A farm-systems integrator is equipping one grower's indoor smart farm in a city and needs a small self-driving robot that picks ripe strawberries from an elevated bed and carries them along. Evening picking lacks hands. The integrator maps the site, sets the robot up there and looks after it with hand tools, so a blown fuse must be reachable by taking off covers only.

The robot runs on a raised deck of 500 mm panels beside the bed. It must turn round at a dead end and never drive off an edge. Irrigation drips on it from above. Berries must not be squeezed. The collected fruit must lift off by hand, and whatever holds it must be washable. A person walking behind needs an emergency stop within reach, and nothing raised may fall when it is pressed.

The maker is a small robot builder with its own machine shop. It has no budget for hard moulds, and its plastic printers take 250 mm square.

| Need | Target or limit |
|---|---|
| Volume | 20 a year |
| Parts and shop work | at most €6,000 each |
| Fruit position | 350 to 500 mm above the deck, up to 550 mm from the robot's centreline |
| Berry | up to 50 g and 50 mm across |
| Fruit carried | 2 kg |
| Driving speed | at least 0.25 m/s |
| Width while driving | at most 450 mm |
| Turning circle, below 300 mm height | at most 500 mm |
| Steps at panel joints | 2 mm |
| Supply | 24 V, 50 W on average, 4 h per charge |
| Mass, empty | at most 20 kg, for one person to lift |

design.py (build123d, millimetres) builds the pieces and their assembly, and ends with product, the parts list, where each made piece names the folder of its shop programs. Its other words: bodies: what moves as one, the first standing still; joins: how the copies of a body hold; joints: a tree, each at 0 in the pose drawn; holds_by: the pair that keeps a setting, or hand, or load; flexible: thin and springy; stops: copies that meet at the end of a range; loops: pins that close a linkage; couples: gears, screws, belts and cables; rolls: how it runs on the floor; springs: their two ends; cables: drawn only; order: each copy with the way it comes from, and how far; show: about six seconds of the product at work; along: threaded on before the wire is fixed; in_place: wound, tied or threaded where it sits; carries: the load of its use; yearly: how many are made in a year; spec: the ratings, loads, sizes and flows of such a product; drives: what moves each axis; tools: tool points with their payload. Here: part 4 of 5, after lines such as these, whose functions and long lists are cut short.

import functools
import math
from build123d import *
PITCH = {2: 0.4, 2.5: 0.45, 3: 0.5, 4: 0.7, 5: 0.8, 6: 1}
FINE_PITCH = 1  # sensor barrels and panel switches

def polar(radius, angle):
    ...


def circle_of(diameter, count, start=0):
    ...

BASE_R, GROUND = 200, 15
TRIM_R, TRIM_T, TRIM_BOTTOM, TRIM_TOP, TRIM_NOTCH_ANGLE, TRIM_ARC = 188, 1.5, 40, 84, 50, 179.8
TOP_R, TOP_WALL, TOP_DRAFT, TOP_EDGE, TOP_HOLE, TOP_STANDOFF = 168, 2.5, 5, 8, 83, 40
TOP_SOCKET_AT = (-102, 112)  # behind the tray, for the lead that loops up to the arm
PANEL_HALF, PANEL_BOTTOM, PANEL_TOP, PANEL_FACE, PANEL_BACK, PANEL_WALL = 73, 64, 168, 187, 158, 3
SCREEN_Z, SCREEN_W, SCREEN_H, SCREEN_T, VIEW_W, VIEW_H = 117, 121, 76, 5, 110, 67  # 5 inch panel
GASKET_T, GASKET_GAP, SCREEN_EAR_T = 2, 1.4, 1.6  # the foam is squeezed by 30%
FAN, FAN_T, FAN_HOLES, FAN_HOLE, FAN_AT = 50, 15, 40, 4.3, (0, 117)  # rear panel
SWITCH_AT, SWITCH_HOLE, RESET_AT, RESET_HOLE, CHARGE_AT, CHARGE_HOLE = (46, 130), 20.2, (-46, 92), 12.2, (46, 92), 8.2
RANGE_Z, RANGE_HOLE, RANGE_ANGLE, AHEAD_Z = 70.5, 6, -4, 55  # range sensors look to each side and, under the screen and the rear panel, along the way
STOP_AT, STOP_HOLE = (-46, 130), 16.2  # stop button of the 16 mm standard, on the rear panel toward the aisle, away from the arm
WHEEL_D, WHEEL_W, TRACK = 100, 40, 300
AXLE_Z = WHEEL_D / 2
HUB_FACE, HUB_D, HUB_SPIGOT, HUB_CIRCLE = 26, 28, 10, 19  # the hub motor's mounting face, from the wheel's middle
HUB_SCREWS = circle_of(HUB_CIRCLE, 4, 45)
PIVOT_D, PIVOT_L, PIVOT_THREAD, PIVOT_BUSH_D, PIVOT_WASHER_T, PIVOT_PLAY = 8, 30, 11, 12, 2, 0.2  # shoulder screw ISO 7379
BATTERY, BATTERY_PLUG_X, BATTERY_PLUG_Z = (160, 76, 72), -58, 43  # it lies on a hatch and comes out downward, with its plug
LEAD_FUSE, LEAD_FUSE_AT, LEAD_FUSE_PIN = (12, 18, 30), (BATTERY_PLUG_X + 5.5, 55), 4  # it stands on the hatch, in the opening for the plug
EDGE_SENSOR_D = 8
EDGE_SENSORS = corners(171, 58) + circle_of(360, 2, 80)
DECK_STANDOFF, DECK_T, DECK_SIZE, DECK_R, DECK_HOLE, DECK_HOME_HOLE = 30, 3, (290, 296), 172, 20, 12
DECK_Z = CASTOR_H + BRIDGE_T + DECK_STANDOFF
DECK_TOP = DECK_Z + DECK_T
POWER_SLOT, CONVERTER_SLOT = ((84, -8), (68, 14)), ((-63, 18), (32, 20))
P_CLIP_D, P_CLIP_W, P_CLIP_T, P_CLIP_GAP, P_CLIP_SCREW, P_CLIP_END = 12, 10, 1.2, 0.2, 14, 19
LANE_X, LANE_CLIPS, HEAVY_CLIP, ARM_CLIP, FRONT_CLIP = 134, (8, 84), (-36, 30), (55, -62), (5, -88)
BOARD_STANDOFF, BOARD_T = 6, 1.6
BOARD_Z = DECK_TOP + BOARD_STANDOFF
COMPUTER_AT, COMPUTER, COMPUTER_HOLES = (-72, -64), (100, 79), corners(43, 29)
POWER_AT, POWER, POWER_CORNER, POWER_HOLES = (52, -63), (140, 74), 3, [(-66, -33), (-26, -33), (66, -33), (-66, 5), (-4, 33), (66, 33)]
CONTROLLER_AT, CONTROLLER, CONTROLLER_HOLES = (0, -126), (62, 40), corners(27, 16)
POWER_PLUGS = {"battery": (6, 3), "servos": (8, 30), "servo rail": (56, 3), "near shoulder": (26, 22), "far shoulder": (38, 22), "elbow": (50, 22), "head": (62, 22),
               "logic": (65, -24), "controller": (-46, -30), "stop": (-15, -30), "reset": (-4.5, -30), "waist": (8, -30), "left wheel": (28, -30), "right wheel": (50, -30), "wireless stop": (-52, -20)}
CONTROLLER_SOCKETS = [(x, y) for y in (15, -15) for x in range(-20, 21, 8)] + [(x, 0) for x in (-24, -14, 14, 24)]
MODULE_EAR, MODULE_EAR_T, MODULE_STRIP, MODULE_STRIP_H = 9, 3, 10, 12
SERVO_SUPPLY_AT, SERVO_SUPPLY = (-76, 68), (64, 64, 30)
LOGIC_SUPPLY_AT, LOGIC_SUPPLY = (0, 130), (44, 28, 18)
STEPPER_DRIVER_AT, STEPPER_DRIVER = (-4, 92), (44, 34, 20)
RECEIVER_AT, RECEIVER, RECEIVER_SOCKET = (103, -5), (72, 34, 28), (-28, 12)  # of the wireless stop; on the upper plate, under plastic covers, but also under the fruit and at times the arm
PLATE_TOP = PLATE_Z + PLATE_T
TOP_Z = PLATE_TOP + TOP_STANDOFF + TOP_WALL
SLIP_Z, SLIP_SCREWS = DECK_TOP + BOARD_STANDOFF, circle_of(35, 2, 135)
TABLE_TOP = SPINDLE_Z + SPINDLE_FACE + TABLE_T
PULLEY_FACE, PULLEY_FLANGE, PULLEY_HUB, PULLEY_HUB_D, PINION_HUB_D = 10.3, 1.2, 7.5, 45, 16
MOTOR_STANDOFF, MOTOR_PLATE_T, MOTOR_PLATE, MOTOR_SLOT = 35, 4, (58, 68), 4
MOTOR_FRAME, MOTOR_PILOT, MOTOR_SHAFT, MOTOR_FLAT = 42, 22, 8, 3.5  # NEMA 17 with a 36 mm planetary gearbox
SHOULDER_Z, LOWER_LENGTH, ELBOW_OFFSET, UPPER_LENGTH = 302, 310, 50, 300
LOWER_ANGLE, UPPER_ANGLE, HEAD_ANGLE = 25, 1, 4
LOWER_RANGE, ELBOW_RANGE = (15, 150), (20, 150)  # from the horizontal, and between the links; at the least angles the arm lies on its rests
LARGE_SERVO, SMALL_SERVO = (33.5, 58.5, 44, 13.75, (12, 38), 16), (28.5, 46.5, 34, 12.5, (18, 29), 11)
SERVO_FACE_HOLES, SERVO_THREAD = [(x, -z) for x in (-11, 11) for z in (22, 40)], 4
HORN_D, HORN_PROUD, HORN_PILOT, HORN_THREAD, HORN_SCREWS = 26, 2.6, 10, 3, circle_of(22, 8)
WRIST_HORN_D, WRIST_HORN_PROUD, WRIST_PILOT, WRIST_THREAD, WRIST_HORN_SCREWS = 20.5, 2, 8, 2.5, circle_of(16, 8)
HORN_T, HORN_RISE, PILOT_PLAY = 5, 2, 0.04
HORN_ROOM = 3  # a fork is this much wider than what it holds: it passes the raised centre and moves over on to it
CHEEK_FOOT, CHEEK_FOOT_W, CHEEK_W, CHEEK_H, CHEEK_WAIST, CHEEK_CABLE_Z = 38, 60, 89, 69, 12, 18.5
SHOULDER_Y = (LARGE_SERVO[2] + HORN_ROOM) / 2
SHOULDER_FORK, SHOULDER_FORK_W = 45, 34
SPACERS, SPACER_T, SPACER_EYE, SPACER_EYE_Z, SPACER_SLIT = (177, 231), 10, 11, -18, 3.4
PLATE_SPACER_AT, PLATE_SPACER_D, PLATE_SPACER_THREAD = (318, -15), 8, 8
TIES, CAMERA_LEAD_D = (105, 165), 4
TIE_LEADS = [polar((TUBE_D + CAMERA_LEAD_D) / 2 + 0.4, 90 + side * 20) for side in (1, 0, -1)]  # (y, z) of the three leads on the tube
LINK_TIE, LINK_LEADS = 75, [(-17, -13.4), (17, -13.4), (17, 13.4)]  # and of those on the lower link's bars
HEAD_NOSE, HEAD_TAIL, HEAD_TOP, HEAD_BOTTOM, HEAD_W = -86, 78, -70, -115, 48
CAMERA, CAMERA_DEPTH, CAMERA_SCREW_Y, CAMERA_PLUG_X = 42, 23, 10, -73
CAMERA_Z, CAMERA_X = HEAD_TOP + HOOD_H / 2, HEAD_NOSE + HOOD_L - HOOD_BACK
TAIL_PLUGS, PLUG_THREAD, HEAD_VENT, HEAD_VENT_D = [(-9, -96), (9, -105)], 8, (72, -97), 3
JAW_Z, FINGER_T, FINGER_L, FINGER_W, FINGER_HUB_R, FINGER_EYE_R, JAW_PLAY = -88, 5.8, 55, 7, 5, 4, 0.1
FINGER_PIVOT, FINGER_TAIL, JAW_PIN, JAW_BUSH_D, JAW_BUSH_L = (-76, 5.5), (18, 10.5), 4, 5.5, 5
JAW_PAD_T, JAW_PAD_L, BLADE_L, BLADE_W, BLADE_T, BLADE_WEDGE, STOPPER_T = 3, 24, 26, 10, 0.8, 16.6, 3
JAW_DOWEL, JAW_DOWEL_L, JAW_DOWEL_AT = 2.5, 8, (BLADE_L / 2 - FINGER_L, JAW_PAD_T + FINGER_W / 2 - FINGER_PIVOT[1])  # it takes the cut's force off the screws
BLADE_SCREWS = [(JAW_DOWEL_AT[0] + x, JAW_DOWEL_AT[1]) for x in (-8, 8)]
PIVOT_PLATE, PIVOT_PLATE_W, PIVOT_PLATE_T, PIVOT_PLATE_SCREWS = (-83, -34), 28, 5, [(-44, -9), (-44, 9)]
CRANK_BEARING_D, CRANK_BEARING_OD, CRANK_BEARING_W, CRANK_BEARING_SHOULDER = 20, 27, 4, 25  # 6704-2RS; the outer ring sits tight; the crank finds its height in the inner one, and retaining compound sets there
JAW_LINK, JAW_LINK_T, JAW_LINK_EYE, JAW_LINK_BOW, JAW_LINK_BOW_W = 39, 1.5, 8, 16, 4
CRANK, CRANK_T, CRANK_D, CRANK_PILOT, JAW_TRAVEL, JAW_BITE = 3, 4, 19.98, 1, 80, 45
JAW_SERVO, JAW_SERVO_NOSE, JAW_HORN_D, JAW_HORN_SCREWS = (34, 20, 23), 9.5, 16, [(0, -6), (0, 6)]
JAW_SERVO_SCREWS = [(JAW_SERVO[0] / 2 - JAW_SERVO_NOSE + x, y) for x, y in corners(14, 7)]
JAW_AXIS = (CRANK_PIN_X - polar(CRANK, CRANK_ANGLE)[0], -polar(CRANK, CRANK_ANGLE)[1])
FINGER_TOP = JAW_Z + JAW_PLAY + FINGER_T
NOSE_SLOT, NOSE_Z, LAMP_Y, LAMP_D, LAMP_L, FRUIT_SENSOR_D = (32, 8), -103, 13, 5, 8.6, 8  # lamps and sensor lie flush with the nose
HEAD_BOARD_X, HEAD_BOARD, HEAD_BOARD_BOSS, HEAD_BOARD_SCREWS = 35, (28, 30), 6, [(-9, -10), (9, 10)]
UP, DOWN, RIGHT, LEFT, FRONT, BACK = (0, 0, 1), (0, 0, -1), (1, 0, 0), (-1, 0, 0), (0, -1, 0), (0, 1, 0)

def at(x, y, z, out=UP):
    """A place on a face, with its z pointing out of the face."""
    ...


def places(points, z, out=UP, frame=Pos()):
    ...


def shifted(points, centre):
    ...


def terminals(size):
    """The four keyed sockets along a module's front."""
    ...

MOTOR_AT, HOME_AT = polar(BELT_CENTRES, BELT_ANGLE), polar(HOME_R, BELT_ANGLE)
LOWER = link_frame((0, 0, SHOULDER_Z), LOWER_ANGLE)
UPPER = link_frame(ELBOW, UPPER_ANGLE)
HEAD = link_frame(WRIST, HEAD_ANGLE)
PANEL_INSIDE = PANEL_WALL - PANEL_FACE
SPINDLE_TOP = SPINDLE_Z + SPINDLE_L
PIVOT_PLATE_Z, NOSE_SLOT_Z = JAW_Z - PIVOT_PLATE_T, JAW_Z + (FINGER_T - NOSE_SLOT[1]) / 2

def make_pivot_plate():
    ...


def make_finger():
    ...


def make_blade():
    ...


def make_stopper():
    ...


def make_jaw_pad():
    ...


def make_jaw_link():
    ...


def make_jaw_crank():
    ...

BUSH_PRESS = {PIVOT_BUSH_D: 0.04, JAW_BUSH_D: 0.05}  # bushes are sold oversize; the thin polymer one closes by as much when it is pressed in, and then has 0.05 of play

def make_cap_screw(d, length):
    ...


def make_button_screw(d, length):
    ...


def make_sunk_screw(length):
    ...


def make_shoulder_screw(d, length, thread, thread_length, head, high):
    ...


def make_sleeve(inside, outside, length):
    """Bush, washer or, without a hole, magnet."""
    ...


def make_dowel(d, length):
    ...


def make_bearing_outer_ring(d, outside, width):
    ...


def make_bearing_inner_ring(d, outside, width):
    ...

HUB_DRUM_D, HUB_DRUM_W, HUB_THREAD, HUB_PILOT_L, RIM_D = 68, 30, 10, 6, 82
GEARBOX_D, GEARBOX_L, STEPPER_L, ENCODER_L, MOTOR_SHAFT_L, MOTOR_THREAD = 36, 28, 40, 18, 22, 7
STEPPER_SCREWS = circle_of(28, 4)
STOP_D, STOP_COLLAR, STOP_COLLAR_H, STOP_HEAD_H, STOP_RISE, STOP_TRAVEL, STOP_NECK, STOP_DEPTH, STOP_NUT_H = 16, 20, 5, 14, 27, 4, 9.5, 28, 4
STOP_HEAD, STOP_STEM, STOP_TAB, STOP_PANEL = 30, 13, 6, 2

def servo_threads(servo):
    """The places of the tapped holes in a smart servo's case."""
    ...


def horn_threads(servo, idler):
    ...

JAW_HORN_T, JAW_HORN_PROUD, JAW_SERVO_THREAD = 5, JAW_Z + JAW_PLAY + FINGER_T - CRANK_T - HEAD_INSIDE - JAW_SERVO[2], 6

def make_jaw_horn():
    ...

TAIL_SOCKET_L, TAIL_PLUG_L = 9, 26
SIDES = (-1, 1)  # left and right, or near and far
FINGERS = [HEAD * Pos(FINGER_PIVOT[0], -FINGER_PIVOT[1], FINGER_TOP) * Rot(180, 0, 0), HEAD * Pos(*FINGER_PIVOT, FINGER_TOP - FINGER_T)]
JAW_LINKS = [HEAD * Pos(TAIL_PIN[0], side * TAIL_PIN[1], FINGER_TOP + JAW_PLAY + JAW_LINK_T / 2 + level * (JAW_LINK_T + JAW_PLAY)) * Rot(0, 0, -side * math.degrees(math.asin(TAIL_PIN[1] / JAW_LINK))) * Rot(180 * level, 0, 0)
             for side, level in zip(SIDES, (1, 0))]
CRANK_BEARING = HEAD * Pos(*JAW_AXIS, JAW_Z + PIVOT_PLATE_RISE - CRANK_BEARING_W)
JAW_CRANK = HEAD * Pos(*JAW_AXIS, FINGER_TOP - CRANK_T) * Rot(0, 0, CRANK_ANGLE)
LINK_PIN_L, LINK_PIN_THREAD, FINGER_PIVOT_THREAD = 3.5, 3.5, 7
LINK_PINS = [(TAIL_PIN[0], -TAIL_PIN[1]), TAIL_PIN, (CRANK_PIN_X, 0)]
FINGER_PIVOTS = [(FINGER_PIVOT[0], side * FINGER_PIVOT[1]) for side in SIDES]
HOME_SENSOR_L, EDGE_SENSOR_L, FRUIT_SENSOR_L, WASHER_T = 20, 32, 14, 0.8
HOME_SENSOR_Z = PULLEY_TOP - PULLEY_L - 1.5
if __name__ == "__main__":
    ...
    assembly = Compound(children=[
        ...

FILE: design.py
        *[p * make_sunk_screw(8) for p in places(shifted(JAW_SERVO_SCREWS, JAW_AXIS), HEAD_BOTTOM, DOWN, HEAD)],  # Jaw servo screw
        JAW_CRANK * make_jaw_horn(),  # Jaw horn-1
        JAW_CRANK * make_jaw_crank(),  # Jaw crank-1
        *[p * make_sunk_screw(8) for p in places(JAW_HORN_SCREWS, CRANK_T, UP, JAW_CRANK)],  # Crank screw
        HEAD * Pos(0, 0, PIVOT_PLATE_Z) * make_pivot_plate(),  # Pivot plate-1
        CRANK_BEARING * make_bearing_outer_ring(CRANK_BEARING_D, CRANK_BEARING_OD, CRANK_BEARING_W),  # Crank bearing outer ring-1
        CRANK_BEARING * make_bearing_inner_ring(CRANK_BEARING_D, CRANK_BEARING_OD, CRANK_BEARING_W),  # Crank bearing inner ring-1
        *[p * make_button_screw(3, 10) for p in places(PIVOT_PLATE_SCREWS, JAW_Z, UP, HEAD)],  # Pivot plate screw
        *[p * make_finger() for p in FINGERS],  # Finger
        *[p * Pos(*JAW_DOWEL_AT, z) * make_dowel(JAW_DOWEL, JAW_DOWEL_L) for p, z in zip(FINGERS, (FINGER_T - JAW_DOWEL_L, 0))],  # Jaw dowel
        *[p * Pos(0, 0, (FINGER_T - JAW_BUSH_L) / 2) * make_sleeve(JAW_PIN + 0.02 + BUSH_PRESS[JAW_BUSH_D], JAW_BUSH_D + BUSH_PRESS[JAW_BUSH_D], JAW_BUSH_L) for p in FINGERS],  # Finger bush
        *[p * make_shoulder_screw(JAW_PIN - 0.03, FINGER_T + 2 * JAW_PLAY, 3, FINGER_PIVOT_THREAD, 7, 3) for p in places(FINGER_PIVOTS, JAW_Z, UP, HEAD)],  # Finger pivot
        *[p * make_jaw_link() for p in JAW_LINKS],  # Jaw link
        *[p * Pos(0, 0, JAW_LINK_T / 2 + JAW_PLAY) * make_sleeve(JAW_PIN + 0.1, JAW_LINK_EYE, JAW_LINK_T) for p in JAW_LINKS],  # Link washer
        *[p * make_shoulder_screw(JAW_PIN - 0.04, LINK_PIN_L, 3, LINK_PIN_THREAD, 7, 2) for p in places(LINK_PINS, FINGER_TOP, UP, HEAD)],  # Link pin
        FINGERS[0] * Pos(0, 0, -STOPPER_T) * make_stopper(),  # Stopper-1
        *[p * make_cap_screw(2, 8) for p in places(BLADE_SCREWS, -STOPPER_T, DOWN, FINGERS[0])],  # Stopper screw
        FINGERS[1] * Pos(0, 0, FINGER_T) * make_blade(),  # Blade-1
        *[p * make_cap_screw(2, 6) for p in places(BLADE_SCREWS, FINGER_T + BLADE_T, UP, FINGERS[1])],  # Blade screw
        *[p * at(JAW_PAD_L / 2 + 1 - FINGER_L, JAW_PAD_T - FINGER_PIVOT[1], FINGER_T / 2, FRONT) * make_jaw_pad() for p in FINGERS],  # Jaw pad
    ])


# ---- Words for the product's lists
def made(name, material, finish, **more):
    return {name: {"folder": name.lower().replace(" ", "_"), "material": material, "finish": finish, **more}}


def unit(sold_as, **parts):
    """The parts of one bought unit: name = (material, finish, grams, threads)."""
    return {name.replace("_", " "): {"bought": sold_as, "material": material, "finish": finish, "grams": grams, **({"threads": threads[0]} if threads else {})} for name, (material, finish, grams, *threads) in parts.items()}


def standard(size, *names, finish="stainless steel"):
    return {name: {"bought": size, "finish": finish} for name in names}


def threads(d, depth, mouths, male=False, pitch=None):
    return [{"male": male, "d": d, "pitch": pitch or PITCH[d], "from": list(p.position), "to": list((p * Pos(0, 0, -depth)).position)} for p in mouths]


def standoff(name, d, length):
    ends = threads(d, 2 * d, [Pos()], True) + threads(d, min(length - 1, 10), [Pos(0, 0, length)])
    return unit(f"hexagon standoff M{d} x {length}, male-female", **{name: ("brass", "nickel", round(0.018 * d * d * (length + 3), 1), ends)})


def copies(name, *numbers):
    """copies("Pin", 3) is Pin-1 to Pin-3; copies("Pin", 4, 6) is Pin-4 to Pin-6."""
    return [f"{name}-{k}" for k in range(numbers[0] if len(numbers) > 1 else 1, numbers[-1] + 1)]


def one(*names):
    return [f"{name}-1" for name in names]


def way(frame, direction):
    return list((frame * Pos(*direction)).position - frame.position)


def put(names, direction=UP, travel=40, frame=Pos(), **more):
    return {"put": [names] if isinstance(names, str) else names, "from": way(frame, direction), "travel": travel, **more}


def led(names, *moves, frame=Pos()):
    """What leaves its place by several straight moves."""
    return {"put": [names] if isinstance(names, str) else names, "path": [way(frame, move) for move in moves]}


def first(*names):
    return {"put": list(names)}


def group(name, *steps):
    return {"group": name, "steps": list(steps)}


def on_horn(k, side):
    """A horn's disc and its eight screws."""
    return [put(f"Horn disc-{k}", side, 10), put(copies("Horn screw", 8 * k - 7, 8 * k), side, 12)]


def hinge(name, on, moves, place, axis, limits=None, **more):
    return {"name": name, "type": "hinge", "on": on, "moves": moves, "at": list(place), "axis": list(axis), **({"range": list(limits)} if limits else {}), **more}


def head_point(x, y, z):
    return (HEAD * Pos(x, y, z)).position


HEAD_UP, TRAY = way(HEAD, UP), copies("Tray front", 2) + one("Tray right", "Tray left")
NAMED_SIDES, NAMED_ENDS, NAMED_JAWS = list(zip((1, 2), ("left", "right"), SIDES)), list(zip((1, 2), ("front", "rear"))), list(zip((1, 2), ("stopper", "blade"), SIDES))
ALLOY, SHEET_ALLOY, BLACK, WHITE = "aluminium 6061-T6", "aluminium 5052-H32", "#18181a anodised", "white plastic"
SHOULDER_LIMITS, ELBOW_LIMITS = [angle - LOWER_ANGLE for angle in LOWER_RANGE], [angle - LOWER_ANGLE + UPPER_ANGLE for angle in ELBOW_RANGE]
HORN_SHIFT = (HORN_RISE + HORN_ROOM) / 2
LARGE_SERVO_NAME = "smart servo 33.5 x 58.5 x 44, 12 V 4.4 A, coreless motor, 272:1, 10.6 N m stall, 12 bit magnetic encoder, RS-485"


def station(body, point, direction, frame=Pos()):
    return [[body, list((frame * Pos(*point)).position), way(frame, Vector(direction).normalized())]]


def run(body, radius, *points, frame=Pos()):
    """A stretch of cable on one body, through corners that are rounded with this radius."""
    points = [Vector(p) for p in points]
    legs = [b - a for a, b in zip(points, points[1:])]
    stations = [(points[0], legs[0])]
    for corner, before, after in zip(points[1:], legs, legs[1:]):
        cut = radius * math.tan(math.radians(before.get_angle(after)) / 2)
        stations += [(corner - before.normalized() * cut, before), (corner + after.normalized() * cut, after)]
    stations.append((points[-1], legs[-1]))
    return [station(body, p, d, frame)[0] for k, (p, d) in enumerate(stations) if k == 0 or (p - stations[k - 1][0]).length > 1]


def cable(d, *stretches, finish="black rubber"):
    return {"d": d, "finish": finish, "through": sum(stretches, [])}


def lead(d, *points, body="frame", frame=Pos(), **more):
    return cable(d, run(body, BEND * d, *points, frame=frame), **more)


def rise(socket, z):
    """Straight up from a socket to the level z."""
    return [socket, (*socket[:2], z)]


def drop(socket, z):
    return rise(socket, z)[::-1]


def strand(bundle, seat):
    """The corners of one lead of a bundle; its seat lies (to the left, up) from the bundle's middle."""
    points = [Vector(p) for p in bundle]
    lefts = [Vector(a.Y - b.Y, b.X - a.X).normalized() for a, b in zip(points, points[1:])]
    return [p + (a + b) * (seat[0] / (1 + a.dot(b))) + (0, 0, seat[1]) for p, a, b in zip(points, lefts[:1] + lefts, lefts + lefts[-1:])]


BEND = 3.3  # bend radius in diameters
BLUE, POLES = "#24408e plastic", ((-1, "black rubber"), (1, "red rubber"))
MAIN_D, CONVERTER_D, WHEEL_LEAD_D, ELBOW_LEAD_D, SHOULDER_LEAD_D, SENSOR_LEAD_D = 3.6, 3, 5, 4.5, 4, 2.5
LOW, MIDDLE, HIGH = 138, 144, 149.5  # levels of the harness in the base
ON_DECK, UNDER_DECK = DECK_TOP + P_CLIP_T + P_CLIP_D / 2, DECK_Z - P_CLIP_T - P_CLIP_D / 2
SEATS, ARM_SEAT, SLOT_Y, DECK_EDGE = circle_of(7.8, 6) + [(0, 0)], 2.4, POWER_SLOT[0][1], DECK_SIZE[1] / 2 + 6
HEAVY_RUN = [(x, HEAVY_CLIP[1], UNDER_DECK) for x in (40, HEAVY_CLIP[0] - 12)]
FRONT_RUN = [(x, FRONT_CLIP[1], UNDER_DECK) for x in (96, -94)]
ARM_RUN = [(92, ARM_CLIP[1], UNDER_DECK), (0, ARM_CLIP[1], UNDER_DECK), (0, 0, UNDER_DECK)]
LANE = [(LANE_X, -78, LOW), (LANE_X, -14, ON_DECK), (LANE_X, 104, ON_DECK), (104, 134, ON_DECK)]
FROM_POWER, FROM_CONTROLLER = ([(x, -128, LOW), (108, -128, LOW), (LANE_X, -98, LOW), *LANE] for x in (72, 50))  # no lead crosses the fuses
POWER_PLUG = {name: (*shifted([p], POWER_AT)[0], BOARD_Z + BOARD_T) for name, p in POWER_PLUGS.items()}
PORT = [(x, y, BOARD_Z + BOARD_T + 7) for x, y in shifted(CONTROLLER_SOCKETS, CONTROLLER_AT)]
SERVO_RAIL, LOGIC_RAIL, DRIVER = ([(x, y, DECK_TOP + MODULE_STRIP_H - 2) for x, y in shifted(terminals(size), centre)]
                                  for size, centre in ((SERVO_SUPPLY, SERVO_SUPPLY_AT), (LOGIC_SUPPLY, LOGIC_SUPPLY_AT), (STEPPER_DRIVER, STEPPER_DRIVER_AT)))
EDGE_LEADS = [(x, y, GROUND - 1 + EDGE_SENSOR_L) for x, y in EDGE_SENSORS]
COMPUTER_EDGE, BATTERY_SOCKET_Z = COMPUTER_AT[1] + COMPUTER[1] / 2, GROUND + BATTERY_PLUG_Z
FUSE_PORTS = [(LEAD_FUSE_AT[0], LEAD_FUSE_AT[1] + side * LEAD_FUSE_PIN, GROUND + LEAD_FUSE[2] - 3) for side in SIDES]
SCREEN_SOCKET_Y = PANEL_INSIDE + GASKET_GAP + SCREEN_T + 8
CHEEK_WINDOW_Z, UPPER_WRIST = TABLE_TOP + CHEEK_CABLE_Z, UPPER * Pos(-UPPER_LENGTH, 0, 0)
ELBOW_SOCKET = ELBOW_OFFSET + LARGE_SERVO[3] - LARGE_SERVO[1] + 3
SHOULDER_SOCKET, TAIL_PLUG_END = SHOULDER_Z + LARGE_SERVO[3] - LARGE_SERVO[1] + 3, HEAD_TAIL + 3 + TAIL_PLUG_L


def down_the_slot(plug, pin, level, x, seat, *by):
    """From a plug of the power board, or its pin so far to the right, through the deck to the level of a seat."""
    start = (POWER_PLUG[plug][0] + pin, *POWER_PLUG[plug][1:])
    return [*rise(start, level), *[(*p, level) for p in by], (x, SLOT_Y, level), (x, SLOT_Y, UNDER_DECK + seat[1])]


def by_the_heavy_clip(plug, pin, level, x, seat, *by):
    return down_the_slot(plug, pin, level, x, SEATS[seat], *by) + strand(HEAVY_RUN, SEATS[seat])


def up_the_slot(x, y, seat, level):
    return rise((x, y, UNDER_DECK + SEATS[seat][1]), level)


def into_the_battery(pin, y, level):
    return [*drop((BATTERY_PLUG_X + pin, y, BATTERY_SOCKET_Z), level), (BATTERY_PLUG_X + pin, BATTERY[1] / 2 - 6, BATTERY_SOCKET_Z)]


def up_to_the_switch(pin, level):
    x = pin - SWITCH_AT[0]
    return [*rise((x, DECK_EDGE, level), SWITCH_AT[1]), (x, PANEL_FACE - 20, SWITCH_AT[1])]


def from_port(port, side, seat, count=len(FROM_CONTROLLER), pin=0):
    """From the base controller along the left or the right lane, for so many of its corners."""
    points = strand([(side * x, y, z) for x, y, z in FROM_CONTROLLER], (side * seat[0], seat[1]))
    return rise((PORT[port][0], PORT[port][1] + pin, PORT[port][2]), points[0].Z) + points[:count]


def from_plug(plug, seat, bundle=FROM_POWER):
    points = strand(bundle, SEATS[seat])
    return rise(POWER_PLUG[plug], points[0].Z) + points


def into_the_axle(sign, *source):
    return cable(WHEEL_LEAD_D, run("frame", BEND * WHEEL_LEAD_D, *source, (sign * 88, 0, 79), (sign * 88, 0, 69)),
                 run("swing frame", BEND * WHEEL_LEAD_D, *drop((sign * 88, 0, AXLE_Z), 67), (sign * (TRACK / 2 - HUB_FACE), 0, AXLE_Z)))


def to_the_slip_ring(d, side, up, source, **more):
    """One of the arm's four leads, through its clip under the deck and up into the slip ring's housing."""
    start, corner, end = strand(ARM_RUN, (side * ARM_SEAT, up * ARM_SEAT))
    return lead(d, *source, (Vector(source[-1]).X, start.Y, start.Z), corner, *rise((end.X, -up * ARM_SEAT, end.Z), SLIP_Z), **more)


def from_the_slip_ring(d, side, up, level, *beyond):
    return run("turret", BEND * d, *rise((-side * ARM_SEAT, -up * ARM_SEAT, SPINDLE_TOP), level), *beyond)


def over_the_shoulder(d, up, seat):
    """Out at the front, over the servos and under the fork's web: this way is longest with the arm parked, and the lead unwinds as the arm rises."""
    y, z = seat
    return (from_the_slip_ring(d, 1, up, CHEEK_WINDOW_Z, (-37, -up * 4, CHEEK_WINDOW_Z), (-37, y, SHOULDER_Z + 26), (-6, y, SHOULDER_Z + 26))
            + station("lower link", (SHOULDER_FORK + 2, y, -SHOULDER_FORK_W / 2 - 4), (8, 0, -1), LOWER) + station("lower link", (LINK_TIE, y, z), RIGHT, LOWER))


def through_eyes(y, z):
    return [station("lower link", (u + end, y, SPACER_EYE_Z + z), RIGHT, LOWER)[0] for u in SPACERS for end in (-SPACER_T, SPACER_T)]


def round_the_elbow(y, seat):
    """Outside the elbow, where the folded arm takes the most cable, and on under the ties."""
    return station("upper link", (-10, y, 27), (-1, 0, 0.1), UPPER) + [station("upper link", (end - s, *seat), LEFT, UPPER)[0] for s, end in zip(TIES, (3, -3))]


def over_the_plate_spacer(y):
    return (station("lower link", (274, 0.6 * y, -24), (8, 0.08 * y, 1), LOWER) + station("lower link", (PLATE_SPACER_AT[0], y, -5), (3, 0, 1), LOWER)
            + station("lower link", (338, y, 18), UP, LOWER))


# Supply: battery 24 V 10 Ah (30 A, with its own fuse of 40 A) > fuse 20 A in its lead > main switch > power board, fuse 20 A, by single cores of 2.5 mm2. The charge socket goes to the battery's protection board.
#   Wheels and arm are never driven at once, so 15 A is the most that flows.
#   24 V motor rail, through two transistors and a relay in series. The stop button has a contact for each, in series with one of the wireless stop's receiver, which also opens when the radio fails; the controller can drop both.
#     The reset button closes the relay dead; the transistors then raise the rail in 8 ms. The controller reads the rail before and after the relay, and so tests both at each start.
#     Two hub motors with their own drivers and encoders (5.4 A peak, fuse 7.5 A, 0.75 mm2) and the stepper driver (2.5 A, fuse 4 A, 0.5 mm2).
#     The wheels' spring brakes are held off by the relay's coil line: they bite when it drops, and stop the base in 25 mm.
#   12 V servo rail, 20 A, from its converter (9 A, fuse 10 A, 1.5 mm2, behind a transistor of its own) back to the board (2.5 mm2), with a resettable fuse for each lead: each shoulder servo
#     (4.4 A peak, fuse 4 A, 0.5 mm2); elbow, wrist and jaws (fuse 5 A, 0.75 mm2); the head's board (fuse 3 A, 0.34 mm2). Their plugs fit no 24 V socket.
#     Each servo has its driver and encoder inside, and no brake, so a stop holds the arm before it cuts it. A relay on the coil line opens both wires of the arm's bus; the servos' own
#     watchdogs halt them within 40 ms, 3 degrees on, and they hold there. Their rail keeps itself on until the controller reports the arm on its rests, and is then cut and shorted.
#     A dead controller or a sagging supply reports nothing, so the arm stays held; at 21 V the controller parks it. A parked arm is cut at once, and the main switch cuts everything.
#   12 V logic rail, 5 A, from a fuse of 3 A, not cut by the stop button: computer (2.1 A) and base controller (0.5 A). The wireless stop's receiver takes its 24 V behind the same fuse.
#   From the base controller: the stop circuit's lines and two RS-485 buses (all by the power board), six edge sensors,
#     four range sensors, the home sensor and the fan. From the computer: screen, touch, base controller and camera (5 V, USB).
#   From the head's board: two lamps, the fruit sensor, and the jaw servo, for which it turns the arm's bus into TTL.
#   The leads to the shoulder servos, the elbow and the camera pass the waist by the slip ring, so none of them is twisted.
# The 24 V mains and the converter's leads are single cores. Any other lead (both poles, and the bus where it has one) is drawn as one cable, without its plugs
CABLES = [
    lead(MAIN_D, *by_the_heavy_clip("battery", 3.6, HIGH, 61.6, 4), (-56, 54, UNDER_DECK - 1), *up_to_the_switch(-5, UNDER_DECK), finish="red rubber"),  # power board to main switch
    lead(MAIN_D, *by_the_heavy_clip("battery", -3.6, HIGH, 54.4, 5), (-66, 40, UNDER_DECK - 5), *into_the_battery(-5.5, 66, UNDER_DECK - 5)),  # power board to battery, minus
    lead(MAIN_D, *up_to_the_switch(5, 90)[::-1], (-47, 120, 90), *drop(FUSE_PORTS[1], 90), finish="red rubber"),  # main switch to the fuse in the battery's lead
    lead(MAIN_D, *rise(FUSE_PORTS[0], BATTERY_SOCKET_Z), (FUSE_PORTS[0][0], BATTERY[1] / 2 - 6, BATTERY_SOCKET_Z), finish="red rubber"),  # and from there to the battery
    lead(3, (-CHARGE_AT[0], PANEL_FACE - 14, CHARGE_AT[1]), (-CHARGE_AT[0], 160, CHARGE_AT[1]), (-56, 140, 84), *into_the_battery(0, 58, 84)),  # charge socket to battery
    *[lead(CONVERTER_D, *by_the_heavy_clip("servos", 2.5 * k, MIDDLE, x, seat), *up_the_slot(*to, seat, LOW), *drop(SERVO_RAIL[end], LOW), finish=colour)
      for (k, colour), x, seat, to, end in zip(POLES, (66, 69.5), (0, 1), ((-55, 11), (-66, 17)), (3, 2))],  # to the servo converter
    *[lead(MAIN_D, *by_the_heavy_clip("servo rail", -2.5 * k, HIGH, x, seat), *up_the_slot(to, 19, seat, LOW), *drop(SERVO_RAIL[end], LOW), finish=colour)
      for (k, colour), x, seat, to, end in zip(POLES, (78.5, 74), (3, 6), (-75, -70.5), (0, 1))],  # and back from it
    lead(3, *by_the_heavy_clip("head", 0, LOW - 2, 83, 2), *up_the_slot(-62, 22, 2, MIDDLE + 3), (-50, 62, MIDDLE + 3), (-56, 84, 170), *drop((*TOP_SOCKET_AT, TOP_Z - TAIL_SOCKET_L), 170)),  # to the socket for the head's lead
    into_the_axle(-1, *down_the_slot("left wheel", 0, HIGH, 112, (0, -ARM_SEAT), (112, -103), (134, -84)), (112, FRONT_CLIP[1] + ARM_SEAT, UNDER_DECK - ARM_SEAT), (-88, FRONT_CLIP[1] + ARM_SEAT, UNDER_DECK - ARM_SEAT), (-88, -24, UNDER_DECK - ARM_SEAT)),
    into_the_axle(1, *down_the_slot("right wheel", 0, HIGH, 105, (0, -2), (126, -78))),  # hub motors and their brakes

    lead(4, *from_plug("stop", 1), (50.4, 135, STOP_AT[1] - 6.7), (50.4, PANEL_FACE - STOP_DEPTH - STOP_TAB, STOP_AT[1] - 6.7)),  # stop button, both contacts
    lead(4.5, *[(RECEIVER_AT[0] + RECEIVER_SOCKET[0], y, PLATE_TOP + RECEIVER_SOCKET[1]) for y in (-18, -38)], (36, -52, PLATE_TOP + RECEIVER_SOCKET[1]),
         *drop(POWER_PLUG["wireless stop"], PLATE_TOP + RECEIVER_SOCKET[1])),  # wireless stop's receiver, down through the controller's window
    lead(3, *from_plug("reset", 6), (72, 134, ON_DECK), *drop((3 - RESET_AT[0], DECK_EDGE, RESET_AT[1]), ON_DECK), (3 - RESET_AT[0], PANEL_FACE - 20, RESET_AT[1])),  # reset button
    lead(3, *from_plug("logic", 0, LANE), (70, 128, ON_DECK + 1), (42, 121, LOW), *drop(LOGIC_RAIL[3], LOW)),  # to the logic converter
    lead(4, *from_plug("waist", 5), (68, 123, ON_DECK - 3), (36, 96, LOW), *drop(DRIVER[2], LOW)),  # to the stepper driver
    lead(4, *rise(DRIVER[3], HIGH), *drop((20, DECK_EDGE, 90), HIGH), *drop((20, 62, 58), 90), (MOTOR_AT[0] - MOTOR_FRAME / 2, 62, 58)),  # stepper and its encoder
    lead(4.5, *rise(PORT[14], HIGH), *drop(POWER_PLUG["controller"], HIGH)),  # both buses, the stop circuit's lines and the one that reports the arm parked
    lead(3, *from_port(1, -1, SEATS[1]), (-60, 130, LOW), *drop(LOGIC_RAIL[1], LOW)),  # base controller to logic converter
    lead(3, (-99, COMPUTER_EDGE, 119), (-99, -10, 119), (3.9 - LANE_X, -10, ON_DECK), *from_port(1, -1, SEATS[0])[-2:], (-60, 125, 132), *drop(LOGIC_RAIL[0], 132)),  # computer to logic converter
    lead(3, (-84, COMPUTER_EDGE, 118), (-84, -6, 118), (-84, -6, MIDDLE), (-84, -40, MIDDLE), (-36, -48, MIDDLE), *drop(PORT[0], MIDDLE)),  # computer to base controller
    *[lead(3.5, (x, COMPUTER_EDGE, 124), (x, -10, 124), (x, -10, HIGH), (by, -60, HIGH), *drop((to, -DECK_EDGE - 2, SCREEN_Z), HIGH), (to, SCREEN_SOCKET_Y, SCREEN_Z)) for x, by, to in ((-77, -40, -20), (-63, -32, 10))],  # video and touch
    *[lead(SENSOR_LEAD_D, *from_port(port, side, SEATS[3], 5), (side * LANE_X + side * 3.9, 36, ON_DECK), *drop(EDGE_LEADS[k], ON_DECK)) for port, side, k in ((15, 1, 0), (12, -1, 1))],  # edge sensors
    *[lead(SENSOR_LEAD_D, *from_port(port, side, (-7, -2), 3), *drop(EDGE_LEADS[k], 120)) for port, side, k in ((11, 1, 3), (6, -1, 2))],
    lead(SENSOR_LEAD_D, *from_port(5, 1, SEATS[4]), (66, 144, ON_DECK - 3.4), *drop((EDGE_LEADS[4][0], DECK_EDGE + 1, AHEAD_Z), ON_DECK - 3.4), *drop(EDGE_LEADS[4], AHEAD_Z)),
    lead(SENSOR_LEAD_D, *rise(PORT[8], 132), *drop((EDGE_LEADS[5][0], -DECK_EDGE - 1, AHEAD_Z), 132), *drop(EDGE_LEADS[5], AHEAD_Z)),
    *[lead(SENSOR_LEAD_D, *from_port(port, side, (-6, 2.5), 4), *drop((*polar(side * (TRIM_R - 7), RANGE_ANGLE), RANGE_Z + 6), 115)) for port, side in ((10, 1), (7, -1))],  # range sensors
    lead(SENSOR_LEAD_D, *rise(PORT[9], LOW), (-8, -DECK_EDGE - 1, LOW), (0, -DECK_EDGE - 1, AHEAD_Z), (0, 11 - TRIM_R, AHEAD_Z)),
    lead(SENSOR_LEAD_D, *from_port(13, -1, SEATS[2]), (-40, 144, ON_DECK + 3.4), *drop((0, DECK_EDGE + 1, AHEAD_Z), ON_DECK + 3.4), (0, TRIM_R - 11, AHEAD_Z)),
    lead(SENSOR_LEAD_D, *rise((*HOME_AT, HOME_SENSOR_Z - HOME_SENSOR_L), 96), (18, -42, 96), (20, -56, 86), *rise((28, -DECK_EDGE - 1, 86), MIDDLE), (28, -118, MIDDLE), *drop(PORT[3], MIDDLE)),  # home sensor

    *[lead(1.5, *from_port(4, 1, (SEATS[2][0] + 0.8 * k, SEATS[2][1]), pin=0.8 * k), (33 + k, 146 + k, FAN_AT[1]), (25 + k, 160, FAN_AT[1]), (25 + k, PANEL_FACE - PANEL_WALL - FAN_T, FAN_AT[1]), finish=colour) for k, colour in POLES],  # fan

    *[to_the_slip_ring(SHOULDER_LEAD_D, -1, -side, down_the_slot(f"{name} shoulder", 0, MIDDLE, x, (0, -side * ARM_SEAT))) for name, side, x in (("near", -1, 88), ("far", 1, 93))],
    to_the_slip_ring(ELBOW_LEAD_D, 1, -1, down_the_slot("elbow", 0, MIDDLE, 98.5, (0, -ARM_SEAT))),
    to_the_slip_ring(CAMERA_LEAD_D, 1, 1, [(-46, COMPUTER_EDGE, 118), (-46, -4, 118), (-66, 12, 118), (-74, 11, UNDER_DECK + ARM_SEAT), (-100, 6, UNDER_DECK + ARM_SEAT),
                                           *strand(FRONT_RUN, (ARM_SEAT, ARM_SEAT))[::-1]], finish=BLUE),
    *[cable(SHOULDER_LEAD_D, from_the_slip_ring(SHOULDER_LEAD_D, -1, -side, TABLE_TOP + 12.5, *drop((7, side * SHOULDER_Y, SHOULDER_SOCKET), TABLE_TOP + 20))) for side in SIDES],  # shoulder servos
    cable(ELBOW_LEAD_D, over_the_shoulder(ELBOW_LEAD_D, -1, LINK_LEADS[1]), through_eyes(2, 1.9),
          run("lower link", BEND * ELBOW_LEAD_D, (270, 0, -16), (LOWER_LENGTH - 7, 0, -16), (LOWER_LENGTH - 7, 0, ELBOW_SOCKET), frame=LOWER)),  # elbow servo
    cable(3.5, run("lower link", BEND * 3.5, (LOWER_LENGTH + 7, 0, ELBOW_SOCKET), (LOWER_LENGTH + 7, 0, -8), (341, 2, -8), (341, 3, 8), frame=LOWER), round_the_elbow(3, TIE_LEADS[1]),
          run("upper link", BEND * 3.5, (95, 2, 17), (52, 34, 16), (24, 34, 0), (24, SMALL_SERVO[2] / 2 - 3, 0), frame=UPPER_WRIST)),  # wrist servo
    cable(3, run("upper link", BEND * 3, (24, 3 - SMALL_SERVO[2] / 2, 0), (24, -30, 0), (56, -28, -8), frame=UPPER_WRIST), station("head", (72, -18, -52), (1, 0, -3), HEAD),
          run("head", BEND * 3, (98, -12, -76), (158, -9, -72), (158, *TAIL_PLUGS[0]), (TAIL_PLUG_END, *TAIL_PLUGS[0]), frame=HEAD)),  # on to the jaws: it hangs free and is 260 long, of which the wrist's range takes 210
    cable(3, run("frame", 16, *rise((*TOP_SOCKET_AT, TOP_Z + 3 + TAIL_PLUG_L), 248), (-196, 115, 266), (-188, 110, 318), (-150, 97, 327)),  # the head's board: a free loop takes up waist and shoulder
          station("lower link", (40, 30, 30), (3, -2, -1), LOWER), station("lower link", (LINK_TIE, *LINK_LEADS[2]), RIGHT, LOWER), station("lower link", (108, 2, 8), (3, -0.6, -2.4), LOWER), through_eyes(1, -2.8),
          over_the_plate_spacer(14), round_the_elbow(12, TIE_LEADS[2]),
          run("upper link", BEND * 3, (-185, 8, 13), (-214, 26, 10), (-214, 14, -15), (-104, 9, -13), (-50, 9, -38), (-86, 9, -42), frame=UPPER),  # a bight that lets the wrist turn
          station("head", (TAIL_PLUG_END, *TAIL_PLUGS[1]), LEFT, HEAD)),
    cable(CAMERA_LEAD_D, over_the_shoulder(CAMERA_LEAD_D, 1, LINK_LEADS[0]),
          station("lower link", (132, -16, -32), (3, 0.4, 0), LOWER), through_eyes(-2.8, 0.8), over_the_plate_spacer(-14), round_the_elbow(-10, TIE_LEADS[0]),
          station("upper link", (62, -15, 26), (-3, -1, 0), UPPER_WRIST), station("upper link", (20, -30, 12), (-3, -0.6, -1.8), UPPER_WRIST),
          station("head", (CAMERA_PLUG_X + 10.4, -CAMERA / 2 - 9, CAMERA_Z + 6), (-3, 0, -1.73), HEAD), finish=BLUE),  # camera

    *[lead(SENSOR_LEAD_D, *points, body="head", frame=HEAD) for points in (  # inside the head: both sockets to the board, and from it the jaw servo and the fruit sensor
        *[[(HEAD_TAIL - TAIL_SOCKET_L, *plug), (63, *plug), (53, y, -102), (HEAD_BOARD_X + 11.5, y, -102)] for plug, y in zip(TAIL_PLUGS, (-10, -4))],
        [(HEAD_BOARD_X - 11.5, 10, -102), (17, 10, -102), (9, 18, -102), (JAW_AXIS[0] + 17, 18, NOSE_Z), (JAW_AXIS[0] + 17, 5, NOSE_Z)],
        [*rise((HEAD_BOARD_X - 9, 3, -100), -89), (14, -16, -95), (-54, -16.5, NOSE_Z), (-63, 0, NOSE_Z), (HEAD_NOSE + FRUIT_SENSOR_L, 0, NOSE_Z)])],
    *[lead(1, *rise((HEAD_BOARD_X - 9, y + k, -100), -88), (14, side * 19.5 + k, -92), (-36, side * 19.5 + k, -100), (-54, side * 19.5 + k, -101), (-64, side * LAMP_Y + k, NOSE_Z), (HEAD_NOSE + LAMP_L + 4, side * LAMP_Y + k, NOSE_Z),
           body="head", frame=HEAD, finish=colour) for side, y in ((-1, 7), (1, 11)) for k, colour in POLES],  # lamps
]

product = {
    "name": "Strawberry harvesting robot",
    "yearly": 20,
    "pieces": {
        **made("Chassis", "mild steel S235", "black paint"), **made("Battery hatch", "mild steel S235", "black paint"), **made("Castor bridge", SHEET_ALLOY, "aluminium"), **made("Battery strap", SHEET_ALLOY, "aluminium"),
        **made("Battery pad", "foam", "black rubber"), **made("Pivot block", ALLOY, "aluminium"), **made("Swing arm", ALLOY, "aluminium"), **made("Cross bar", ALLOY, "aluminium"),
        **made("Spring guide", "stainless steel 303", "stainless steel"), **made("Spring cap", ALLOY, "aluminium"), **made("Wheel spring", "stainless steel 304", "stainless steel"),
        **made("Post", ALLOY, "aluminium"), **made("Deck", SHEET_ALLOY, "aluminium"), **made("Upper plate", SHEET_ALLOY, "aluminium"), **made("Power board", "FR4", "green"),
        **made("Bottom band", "ASA", WHITE), **made("Trim band", SHEET_ALLOY, "#101010 paint"), **made("Right cover", "ABS", "#c4c7c4 paint"), **made("Left cover", "ABS", "#c4c7c4 paint"),
        **made("Top ring", "acrylic", "black plastic"), **made("Front top cover", "ASA", WHITE), **made("Rear top cover", "ASA", WHITE), **made("Seam strip", "foam", WHITE),
        **made("Pedestal seal", "foam", "black rubber"), **made("Spindle bung", "foam", "black rubber"), **made("Rim gasket", "foam", "black rubber"), **made("Brow seal", "foam", "black rubber"),
        **made("Screen surround", "PA12", "black plastic"), **made("Rear panel", "PA12", "black plastic"), **made("Switch flap", "rubber EPDM", WHITE),
        **made("Screen gasket", "foam", "black rubber"), **made("Tray front", "PETG", "white paint"), **made("Tray right", "PETG", "white paint"), **made("Tray left", "PETG", "white paint"), **made("Tray liner", "foam", WHITE),
        **made("Pedestal", ALLOY, BLACK), **made("Spindle", ALLOY, "aluminium"), **made("Spacer sleeve", ALLOY, "aluminium"), **made("Spacer ring", ALLOY, "aluminium"), **made("Turntable", ALLOY, BLACK), **made("Motor plate", SHEET_ALLOY, "aluminium"),
        **made("Shoulder cheek", SHEET_ALLOY, BLACK), **made("Shoulder fork", SHEET_ALLOY, BLACK), **made("Horn disc", SHEET_ALLOY, "aluminium"), **made("Idler pin", ALLOY, "aluminium"),
        **made("Shoulder rest", SHEET_ALLOY, BLACK), **made("Elbow rest", "PA12", "black plastic"), **made("Rest pad", "rubber EPDM", "black rubber"), **made("Link bar", ALLOY, BLACK), **made("Plate spacer", ALLOY, BLACK),
        **made("Link spacer", "PA12", "black plastic"), **made("Elbow plate", SHEET_ALLOY, BLACK), **made("Elbow fork", SHEET_ALLOY, BLACK), **made("Tube socket", ALLOY, BLACK),
        **made("Upper tube", ALLOY, BLACK), **made("Wrist holder", SHEET_ALLOY, BLACK), **made("Near wrist cheek", SHEET_ALLOY, BLACK), **made("Far wrist cheek", SHEET_ALLOY, BLACK),
        **made("Head housing", "PA12", WHITE), **made("Head lid", "PA12", WHITE), **made("Pivot plate", ALLOY, "aluminium"), **made("Finger", ALLOY, BLACK),
        **made("Jaw link", "phosphor bronze", "bronze"), **made("Jaw crank", "stainless steel 304", "stainless steel"),
        **made("Blade", "stainless steel 420", "stainless steel"), **made("Stopper", "acetal (POM)", WHITE), **made("Jaw pad", "silicone", "light grey plastic"),

        **unit("hub motor wheel 100 x 40, 24 V 2.7 A, 1 N m rated, 2 N m peak, with driver, encoder and spring-applied brake 1.5 N m, 24 V 0.15 A, RS-485",
               Hub_stator=("steel", "black steel", 600, threads(3, HUB_THREAD, places(HUB_SCREWS, -HUB_FACE, DOWN))),
               Hub_rotor=("aluminium", "dark grey paint", 240), Tyre=("rubber", "black rubber", 100)),
        **unit("swivel castor, top plate 60 x 60, 50 x 20 rubber, 40 kg", Castor_plate=("zinc steel", "zinc steel", 86), Castor_fork=("zinc steel", "zinc steel", 93), Castor_wheel=("rubber", "grey", 33)),
        **unit("sintered bronze bush 8 x 12 x 16", Swing_bush=("sintered bronze", "bronze", 7)),
        **unit("acetal thrust washer 8.2 x 16 x 2", Swing_washer=("acetal (POM)", WHITE, 0.4)),
        **unit("shoulder screw 8 x 30, M6, ISO 7379, 12.9", Swing_pivot=("alloy steel 12.9", "blackened steel", 19, threads(6, PIVOT_THREAD, [Pos()], True))),
        **unit("optical edge sensor M8 x 1, 12 V 15 mA", Edge_sensor=("brass", "nickel", 9, threads(EDGE_SENSOR_D, EDGE_SENSOR_L, [Pos()], True, FINE_PITCH))),
        **unit("Hall home sensor M8 x 1, 12 V 10 mA", Home_sensor=("stainless steel", "stainless steel", 6, threads(8, HOME_SENSOR_L, [Pos()], True, FINE_PITCH))),
        **unit("time-of-flight range sensor, 8 x 8 zones over 60 degrees, 5 V 50 mA, 2 m", Range_sensor=("ABS", "black plastic", 3)),
        **unit("lithium-ion battery pack 24 V 10 Ah, 30 A, with protection board, thermistor and 40 A fuse", Battery=("lithium cells in a case", "#2c5aa0 plastic", 1500)),
        **unit("in-line holder for a mini blade fuse, 30 A, with fuse 20 A", Lead_fuse=("PA6", "black plastic", 10)),
        **unit("wireless emergency stop: receiver 24 V 1 W with 2 safety relay contacts, and a stop button to carry", Stop_receiver=("PA6", "grey plastic", 90)),
        **unit("single-board computer with GPU, Wi-Fi, heat sink and fan, 12 V 25 W", Computer=("FR4", "#27332b plastic", 180)),
        **unit("base controller board with inertial sensor, watchdog, 24 V inputs and outputs and two RS-485 buses, 12 V 2 W", Base_controller=("FR4", "#1c5a34 plastic", 25)),
        **unit("DC converter 24 V to 12 V 20 A, potted", Servo_converter=("aluminium", "aluminium", 240)),
        **unit("DC converter 24 V to 12 V 5 A, potted", Logic_converter=("aluminium", "aluminium", 50)),
        **unit("closed-loop stepper driver 24 V 2.5 A, RS-485", Stepper_driver=("aluminium", BLACK, 60)),
        **unit("stepper motor NEMA 17, 1.7 A 0.4 N m, with 5:1 planetary gearbox and encoder", Stepper=("steel", "black steel", 560, threads(3, MOTOR_THREAD, places(STEPPER_SCREWS, 0))), Stepper_shaft=("steel", "steel", 20)),
        **unit("thin section ball bearing 6808-2RS, 40 x 52 x 7", Bearing_outer_ring=("bearing steel", "ground steel", 19), Bearing_inner_ring=("bearing steel", "ground steel", 13)),
        **unit("capsule slip ring 22 x 100, gold contacts, USB 3 at 5 Gbit/s, 6 x 10 A and 6 signal rings, 50 million turns, with leads", Slip_ring_housing=("aluminium", BLACK, 70), Slip_ring_rotor=("PBT", "black plastic", 20)),
        "Circlip": {"bought": "shaft circlip DIN 471 40 x 1.75, groove 37.5 x 1.85", "material": "spring steel", "finish": "blackened spring steel", "grams": 6, "flexible": True},
        **unit("timing pulley HTD 3M, 60 teeth, 9 mm belt, bore 35, keyway 4", Waist_pulley=("aluminium 6061", "aluminium", 62, threads(4, 5, [Rot(0, 0, turn) * at(PULLEY_HUB_D / 2, 0, PULLEY_HUB / 2, RIGHT) for turn in (180, 270)]))),
        **unit("timing pulley HTD 3M, 20 teeth, 9 mm belt, bore 8", Pinion=("aluminium 6061", "aluminium", 9, threads(4, 4, [at(PINION_HUB_D / 2, 0, PULLEY_HUB / 2, RIGHT)]))),
        "Belt": {"bought": "timing belt round-tooth 3 mm, 9 wide, endless, 300 long, 100 teeth", "material": "rubber", "finish": "black rubber", "grams": 6, "flexible": True},
        **unit("touch screen 5 inch, 800 x 480, HDMI and USB, 5 V 2 W", Screen=("LCD module", "#18222c plastic", 120)),
        **unit("fan 50 x 15, 12 V 1.2 W", Fan=("PBT", "black plastic", 26)),
        **unit("round main switch 20 mm, 2 poles, 24 V 20 A", Main_switch=("PA6", "red plastic", 12, threads(20, 16, [Pos()], True, FINE_PITCH)), Main_switch_nut=("PA6", "black plastic", 1, threads(20, 4, [Pos(0, 0, 4)], False, FINE_PITCH))),
        **unit("push button 12 mm, 1 NO, 24 V 2 A", Reset_button=("brass", "blue plastic", 8, threads(12, 16, [Pos()], True, FINE_PITCH)), Reset_nut=("brass", "nickel", 1, threads(12, 2, [Pos(0, 0, 2)], False, FINE_PITCH))),
        **unit("DC panel socket 5.5 x 2.5, 30 V 5 A", Charge_socket=("brass", "nickel", 4, threads(8, 10, [Pos()], True, FINE_PITCH)), Charge_nut=("brass", "nickel", 0.5, threads(8, 2, [Pos(0, 0, 2)], False, FINE_PITCH))),
        **unit("emergency stop button 16 mm, 30 mm head, twist release, 2 NC", Stop_button_body=("PA6", "yellow plastic", 5, threads(STOP_D, STOP_NECK, [Pos()], True, FINE_PITCH)), Stop_button_head=("PA6", "red plastic", 6),
               Stop_button_nut=("PA6", "grey plastic", 1.5, threads(STOP_D, STOP_NUT_H, [Pos(0, 0, -STOP_PANEL)], False, FINE_PITCH)), Stop_button_contacts=("PA6", "grey plastic", 5)),
        **unit(LARGE_SERVO_NAME, Shoulder_servo=("aluminium", BLACK, 155, threads(2.5, SERVO_THREAD, servo_threads(LARGE_SERVO))), Shoulder_horn=("aluminium", "aluminium", 10, threads(2.5, HORN_THREAD, horn_threads(LARGE_SERVO, False)))),
        **unit(LARGE_SERVO_NAME + ", with idler", Elbow_servo=("aluminium", BLACK, 155, threads(2.5, SERVO_THREAD, servo_threads(LARGE_SERVO))), Elbow_horn=("aluminium", "aluminium", 18, threads(2.5, HORN_THREAD, horn_threads(LARGE_SERVO, True)))),
        **unit("smart servo 28.5 x 46.5 x 34, 12 V 2.3 A, coreless motor, 353:1, 4.1 N m stall, 12 bit magnetic encoder, RS-485, with idler",
               Wrist_servo=("aluminium", BLACK, 74, threads(2.5, SERVO_THREAD, servo_threads(SMALL_SERVO))), Wrist_horn=("aluminium", "aluminium", 14, threads(2, WRIST_THREAD, horn_threads(SMALL_SERVO, True)))),
        **unit("smart servo 20 x 34 x 26, 12 V 0.8 A, 288:1, 1 N m stall, magnetic encoder, TTL bus", Jaw_servo=("PA6-GF30", "black plastic", 21, threads(2, JAW_SERVO_THREAD, places(JAW_SERVO_SCREWS, 0, DOWN))),
               Jaw_horn=("aluminium", "aluminium", 2, threads(2, JAW_HORN_T, places(JAW_HORN_SCREWS, 0)))),
        **unit("stereo depth camera 42 x 42 x 23, USB 3, 5 V 1.6 W", Camera=("aluminium", "aluminium", 60, threads(3, 4, [at(0, side * CAMERA_SCREW_Y, 0, RIGHT) for side in SIDES]))),
        **unit("angled USB 3 plug, moulded on its lead", Camera_plug=("PVC", "#24408e plastic", 4)),
        **unit("reflex light sensor 8 mm, 5 V 10 mA", Fruit_sensor=("PBT", "black plastic", 2)),
        **unit("bus I/O board with lamp driver and RS-485 to TTL converter, 12 V 0.5 W", Head_board=("FR4", "#1c5a34 plastic", 5)),
        **{name: piece for place in ("Tail", "Top") for name, piece in {
            **unit("circular panel socket 8 mm, 4 pins, keyed, 30 V 3 A, IP67", **{
                f"{place}_socket": ("PA6", "black plastic", 2, threads(6, 6, [Pos(0, 0, 3)], False, 0.5) + threads(PLUG_THREAD, TAIL_SOCKET_L, [Pos()], True, 0.5)),
                f"{place}_nut": ("brass", "nickel", 0.5, threads(PLUG_THREAD, 2, [Pos(0, 0, 2)], False, 0.5))}),
            **unit("circular plug 8 mm, 4 pins, keyed, with screw lock, moulded on its lead", **{f"{place}_plug": ("PVC", "black plastic", 4, threads(6, 5, [Pos()], True, 0.5))})}.items()},
        **unit("thin section ball bearing 6704-2RS, 20 x 27 x 4", Crank_bearing_outer_ring=("bearing steel", "ground steel", 3.5), Crank_bearing_inner_ring=("bearing steel", "ground steel", 2.4)),
        **unit("polymer bush 4 x 5.5 x 5", Finger_bush=("acetal (POM)", "grey plastic", 0.1)),
        **unit("acetal washer 4.1 x 8 x 1.5", Link_washer=("acetal (POM)", WHITE, 0.1)),
        **unit("shoulder screw 4 x 6, M3, 12.9", Finger_pivot=("alloy steel 12.9", "nickel", 1.7, threads(3, FINGER_PIVOT_THREAD, [Pos()], True))),
        **unit("low-head shoulder screw 4 x 3.5, M3 x 3.5, 12.9", Link_pin=("alloy steel 12.9", "nickel", 1.1, threads(3, LINK_PIN_THREAD, [Pos()], True))),
        **unit("split rubber snap-in grommet for a hole of 20, panel 3, bore 16", Grommet=("rubber", "black rubber", 1)),
        **unit("EPDM washer 4.2 x 8 x 1", Band_washer=("rubber EPDM", "grey rubber", 0.05)),
        "Cross pin": {"bought": "slotted spring pin ISO 8752 3 x 24, heavy duty, 6.32 kN", "material": "stainless spring steel", "finish": "stainless steel", "grams": 0.8, "flexible": True},
        "Cable tie": {"bought": "cable tie 3.6 x 100", "material": "PA6", "finish": "black plastic", "grams": 0.5, "flexible": True},
        "Link tie": {"bought": "cable tie 3.6 x 200", "material": "PA6", "finish": "black plastic", "grams": 0.8, "flexible": True},
        "Cable clip": {"bought": "nylon P-clip 12 mm, 10 wide, M4, black", "material": "PA6", "finish": "black plastic", "grams": 0.95, "flexible": True},
        **unit("parallel key DIN6885 A 4 x 4 x 16, steel C45", Pulley_key=("steel C45", "steel", 1.9)),
        **standoff("Deck_standoff", 4, DECK_STANDOFF), **standoff("Board_standoff", 3, BOARD_STANDOFF), **standoff("Slip_ring_standoff", 3, BOARD_STANDOFF), **standoff("Motor_standoff", 4, MOTOR_STANDOFF), **standoff("Top_standoff", 4, TOP_STANDOFF),

        **standard("ISO10642 M2x8", "Jaw servo screw", "Crank screw"), **standard("ISO4762 M2x6", "Blade screw"), **standard("ISO4762 M2x8", "Stopper screw"),
        **standard("ISO4762 M2x5", "Wrist horn screw", finish="blackened steel"), **standard("ISO4762 M2.5x8", "Horn screw", finish="zinc steel"),  # class 12.9: their grip carries the torque
        **standard("ISO4762 M2.5x6", "Shoulder servo screw", "Elbow servo screw", "Wrist servo screw", "Idler screw", finish="blackened steel"),
        **standard("ISO4762 M3x8", "Module screw", "Receiver screw", "Socket screw", "Wrist cheek screw"), **standard("ISO4762 M3x10", "Stepper screw"), **standard("ISO4762 M3x25", "Hub screw"),
        **standard("ISO4762 M4x6", "Strap screw"), **standard("ISO4762 M4x8", "Bridge screw"), **standard("ISO4762 M4x10", "Turntable screw"),
        **standard("ISO4762 M4x10", "Top screw", finish="zinc steel"), **standard("ISO4762 M4x12", "Bar end screw", "Tension screw", "Cheek screw"), **standard("ISO4762 M4x25", "Cross bar screw"), **standard("ISO4762 M4x30", "Spring cap screw"), **standard("ISO4762 M5x12", "Pedestal screw"),
        **standard("ISO7380 M3x6", "Board screw", "Slip ring screw", "Screen screw", "Camera screw"), **standard("ISO7380 M3x8", "Panel screw", "Lid screw"), **standard("ISO7380 M3x10", "Pivot plate screw"), **standard("ISO7380 M3x20", "Ring screw"),
        **standard("ISO7380 M4x6", "Clip screw"), **standard("ISO7380 M4x25", "Fan screw"), **standard("ISO10511 M4", "Fan nut"), **standard("ISO2338 4x16", "Stop pin"), **standard("ISO2338 2.5x8", "Jaw dowel"),
        **standard("ISO7380 M4x8", "Band screw", "Hatch screw"), **standard("ISO7380 M4x10", "Deck screw", "Plate spacer screw"), **standard("ISO7380 M4x12", "Elbow plate screw", finish="blackened steel"),
        **standard("ISO7380 M5x16", "Castor screw"), **standard("ISO7380 M5x12", "Chassis screw", "Post screw"), **standard("ISO4026 M4x6", "Pulley set screw"), **standard("ISO4026 M4x4", "Pinion set screw"),
        **standard("TAPPING 2.9x6.5", "Head board screw", "Flap screw"), **standard("TAPPING 2.9x13", "Spacer screw", finish="blackened steel"),
        **standard("ISO4035 M8x1", "Edge sensor nut", "Home sensor nut"), **standard("ISO7040 M5", "Castor nut"), **standard("ISO7089 M4", "Tension washer"),
        **standard("INSERT M3x4", "Screen insert", "Panel insert", "Lid insert", "Housing insert", finish="brass"),
        **standard("MAGNET 6x2", "Tray magnet", finish="nickel"), **standard("MAGNET 5x2", "Home magnet", finish="nickel"), **standard("LED 5", "Lamp", finish="clear"),
    },
    "bodies": {
        "frame": one("Chassis"),
        "swing frame": one("Cross bar") + copies("Cross bar screw", 6) + copies("Swing arm", 2) + copies("Swing bush", 2) + copies("Hub stator", 2) + copies("Hub screw", 8),
        **{f"{side} wheel": [f"Hub rotor-{k}", f"Tyre-{k}"] for k, side, _ in NAMED_SIDES},
        **{f"{end} castor {part}": [f"Castor {part}-{k}"] for k, end in NAMED_ENDS for part in ("fork", "wheel")},
        "stop head": one("Stop button head"),
        "pinion": one("Stepper shaft", "Pinion", "Pinion set screw"),
        "turret": one("Spindle", "Spindle bung", "Slip ring rotor", "Spacer sleeve", "Spacer ring", "Circlip", "Waist pulley", "Pulley key", "Home magnet", "Turntable", "Grommet", "Shoulder rest", "Rest pad") + ["Stop pin-3"]
        + copies("Bearing inner ring", 2) + copies("Pulley set screw", 2) + copies("Turntable screw", 6) + copies("Shoulder cheek", 2) + copies("Cheek screw", 4) + copies("Shoulder servo", 2) + copies("Shoulder servo screw", 16),
        "lower link": one("Shoulder fork", "Elbow servo", "Elbow rest", "Plate spacer", "Link tie") + ["Rest pad-2"] + copies("Shoulder horn", 2) + copies("Horn disc", 2) + copies("Horn screw", 16) + copies("Link bar", 2)
        + copies("Bar end screw", 4) + copies("Link spacer", 2) + copies("Spacer screw", 6) + copies("Elbow plate", 2) + copies("Elbow plate screw", 4) + copies("Plate spacer screw", 2) + copies("Elbow servo screw", 8),
        "upper link": one("Elbow horn", "Elbow fork", "Idler pin", "Upper tube", "Wrist holder", "Wrist servo") + ["Horn disc-3"] + copies("Horn screw", 17, 24) + copies("Idler screw", 4) + copies("Tube socket", 2)
        + copies("Socket screw", 8) + copies("Cross pin", 2) + copies("Cable tie", 2) + copies("Wrist servo screw", 4),
        "head": one("Wrist horn", "Near wrist cheek", "Far wrist cheek", "Head housing", "Head lid", "Camera", "Camera plug", "Fruit sensor", "Head board", "Jaw servo", "Pivot plate", "Crank bearing outer ring") + copies("Wrist horn screw", 16)
        + copies("Wrist cheek screw", 4) + copies("Lid insert", 4) + copies("Housing insert", 6) + copies("Lid screw", 4) + copies("Camera screw", 2) + copies("Lamp", 2) + copies("Head board screw", 2)
        + copies("Tail socket", 2) + copies("Tail nut", 2) + copies("Tail plug", 2) + copies("Jaw servo screw", 4) + copies("Pivot plate screw", 2) + copies("Finger pivot", 2),
        "crank": one("Jaw horn", "Jaw crank", "Crank bearing inner ring") + copies("Crank screw", 2) + ["Link pin-3"],
        **{f"{jaw} finger": [f"Finger-{k}", f"Finger bush-{k}", f"Jaw dowel-{k}", f"Link pin-{k}", f"Link washer-{k}", f"Jaw pad-{k}", f"{jaw.title()}-1", *copies(f"{jaw.title()} screw", 2)] for k, jaw, _ in NAMED_JAWS},
        **{f"{jaw} link": [f"Jaw link-{k}"] for k, jaw, _ in NAMED_JAWS},
    },
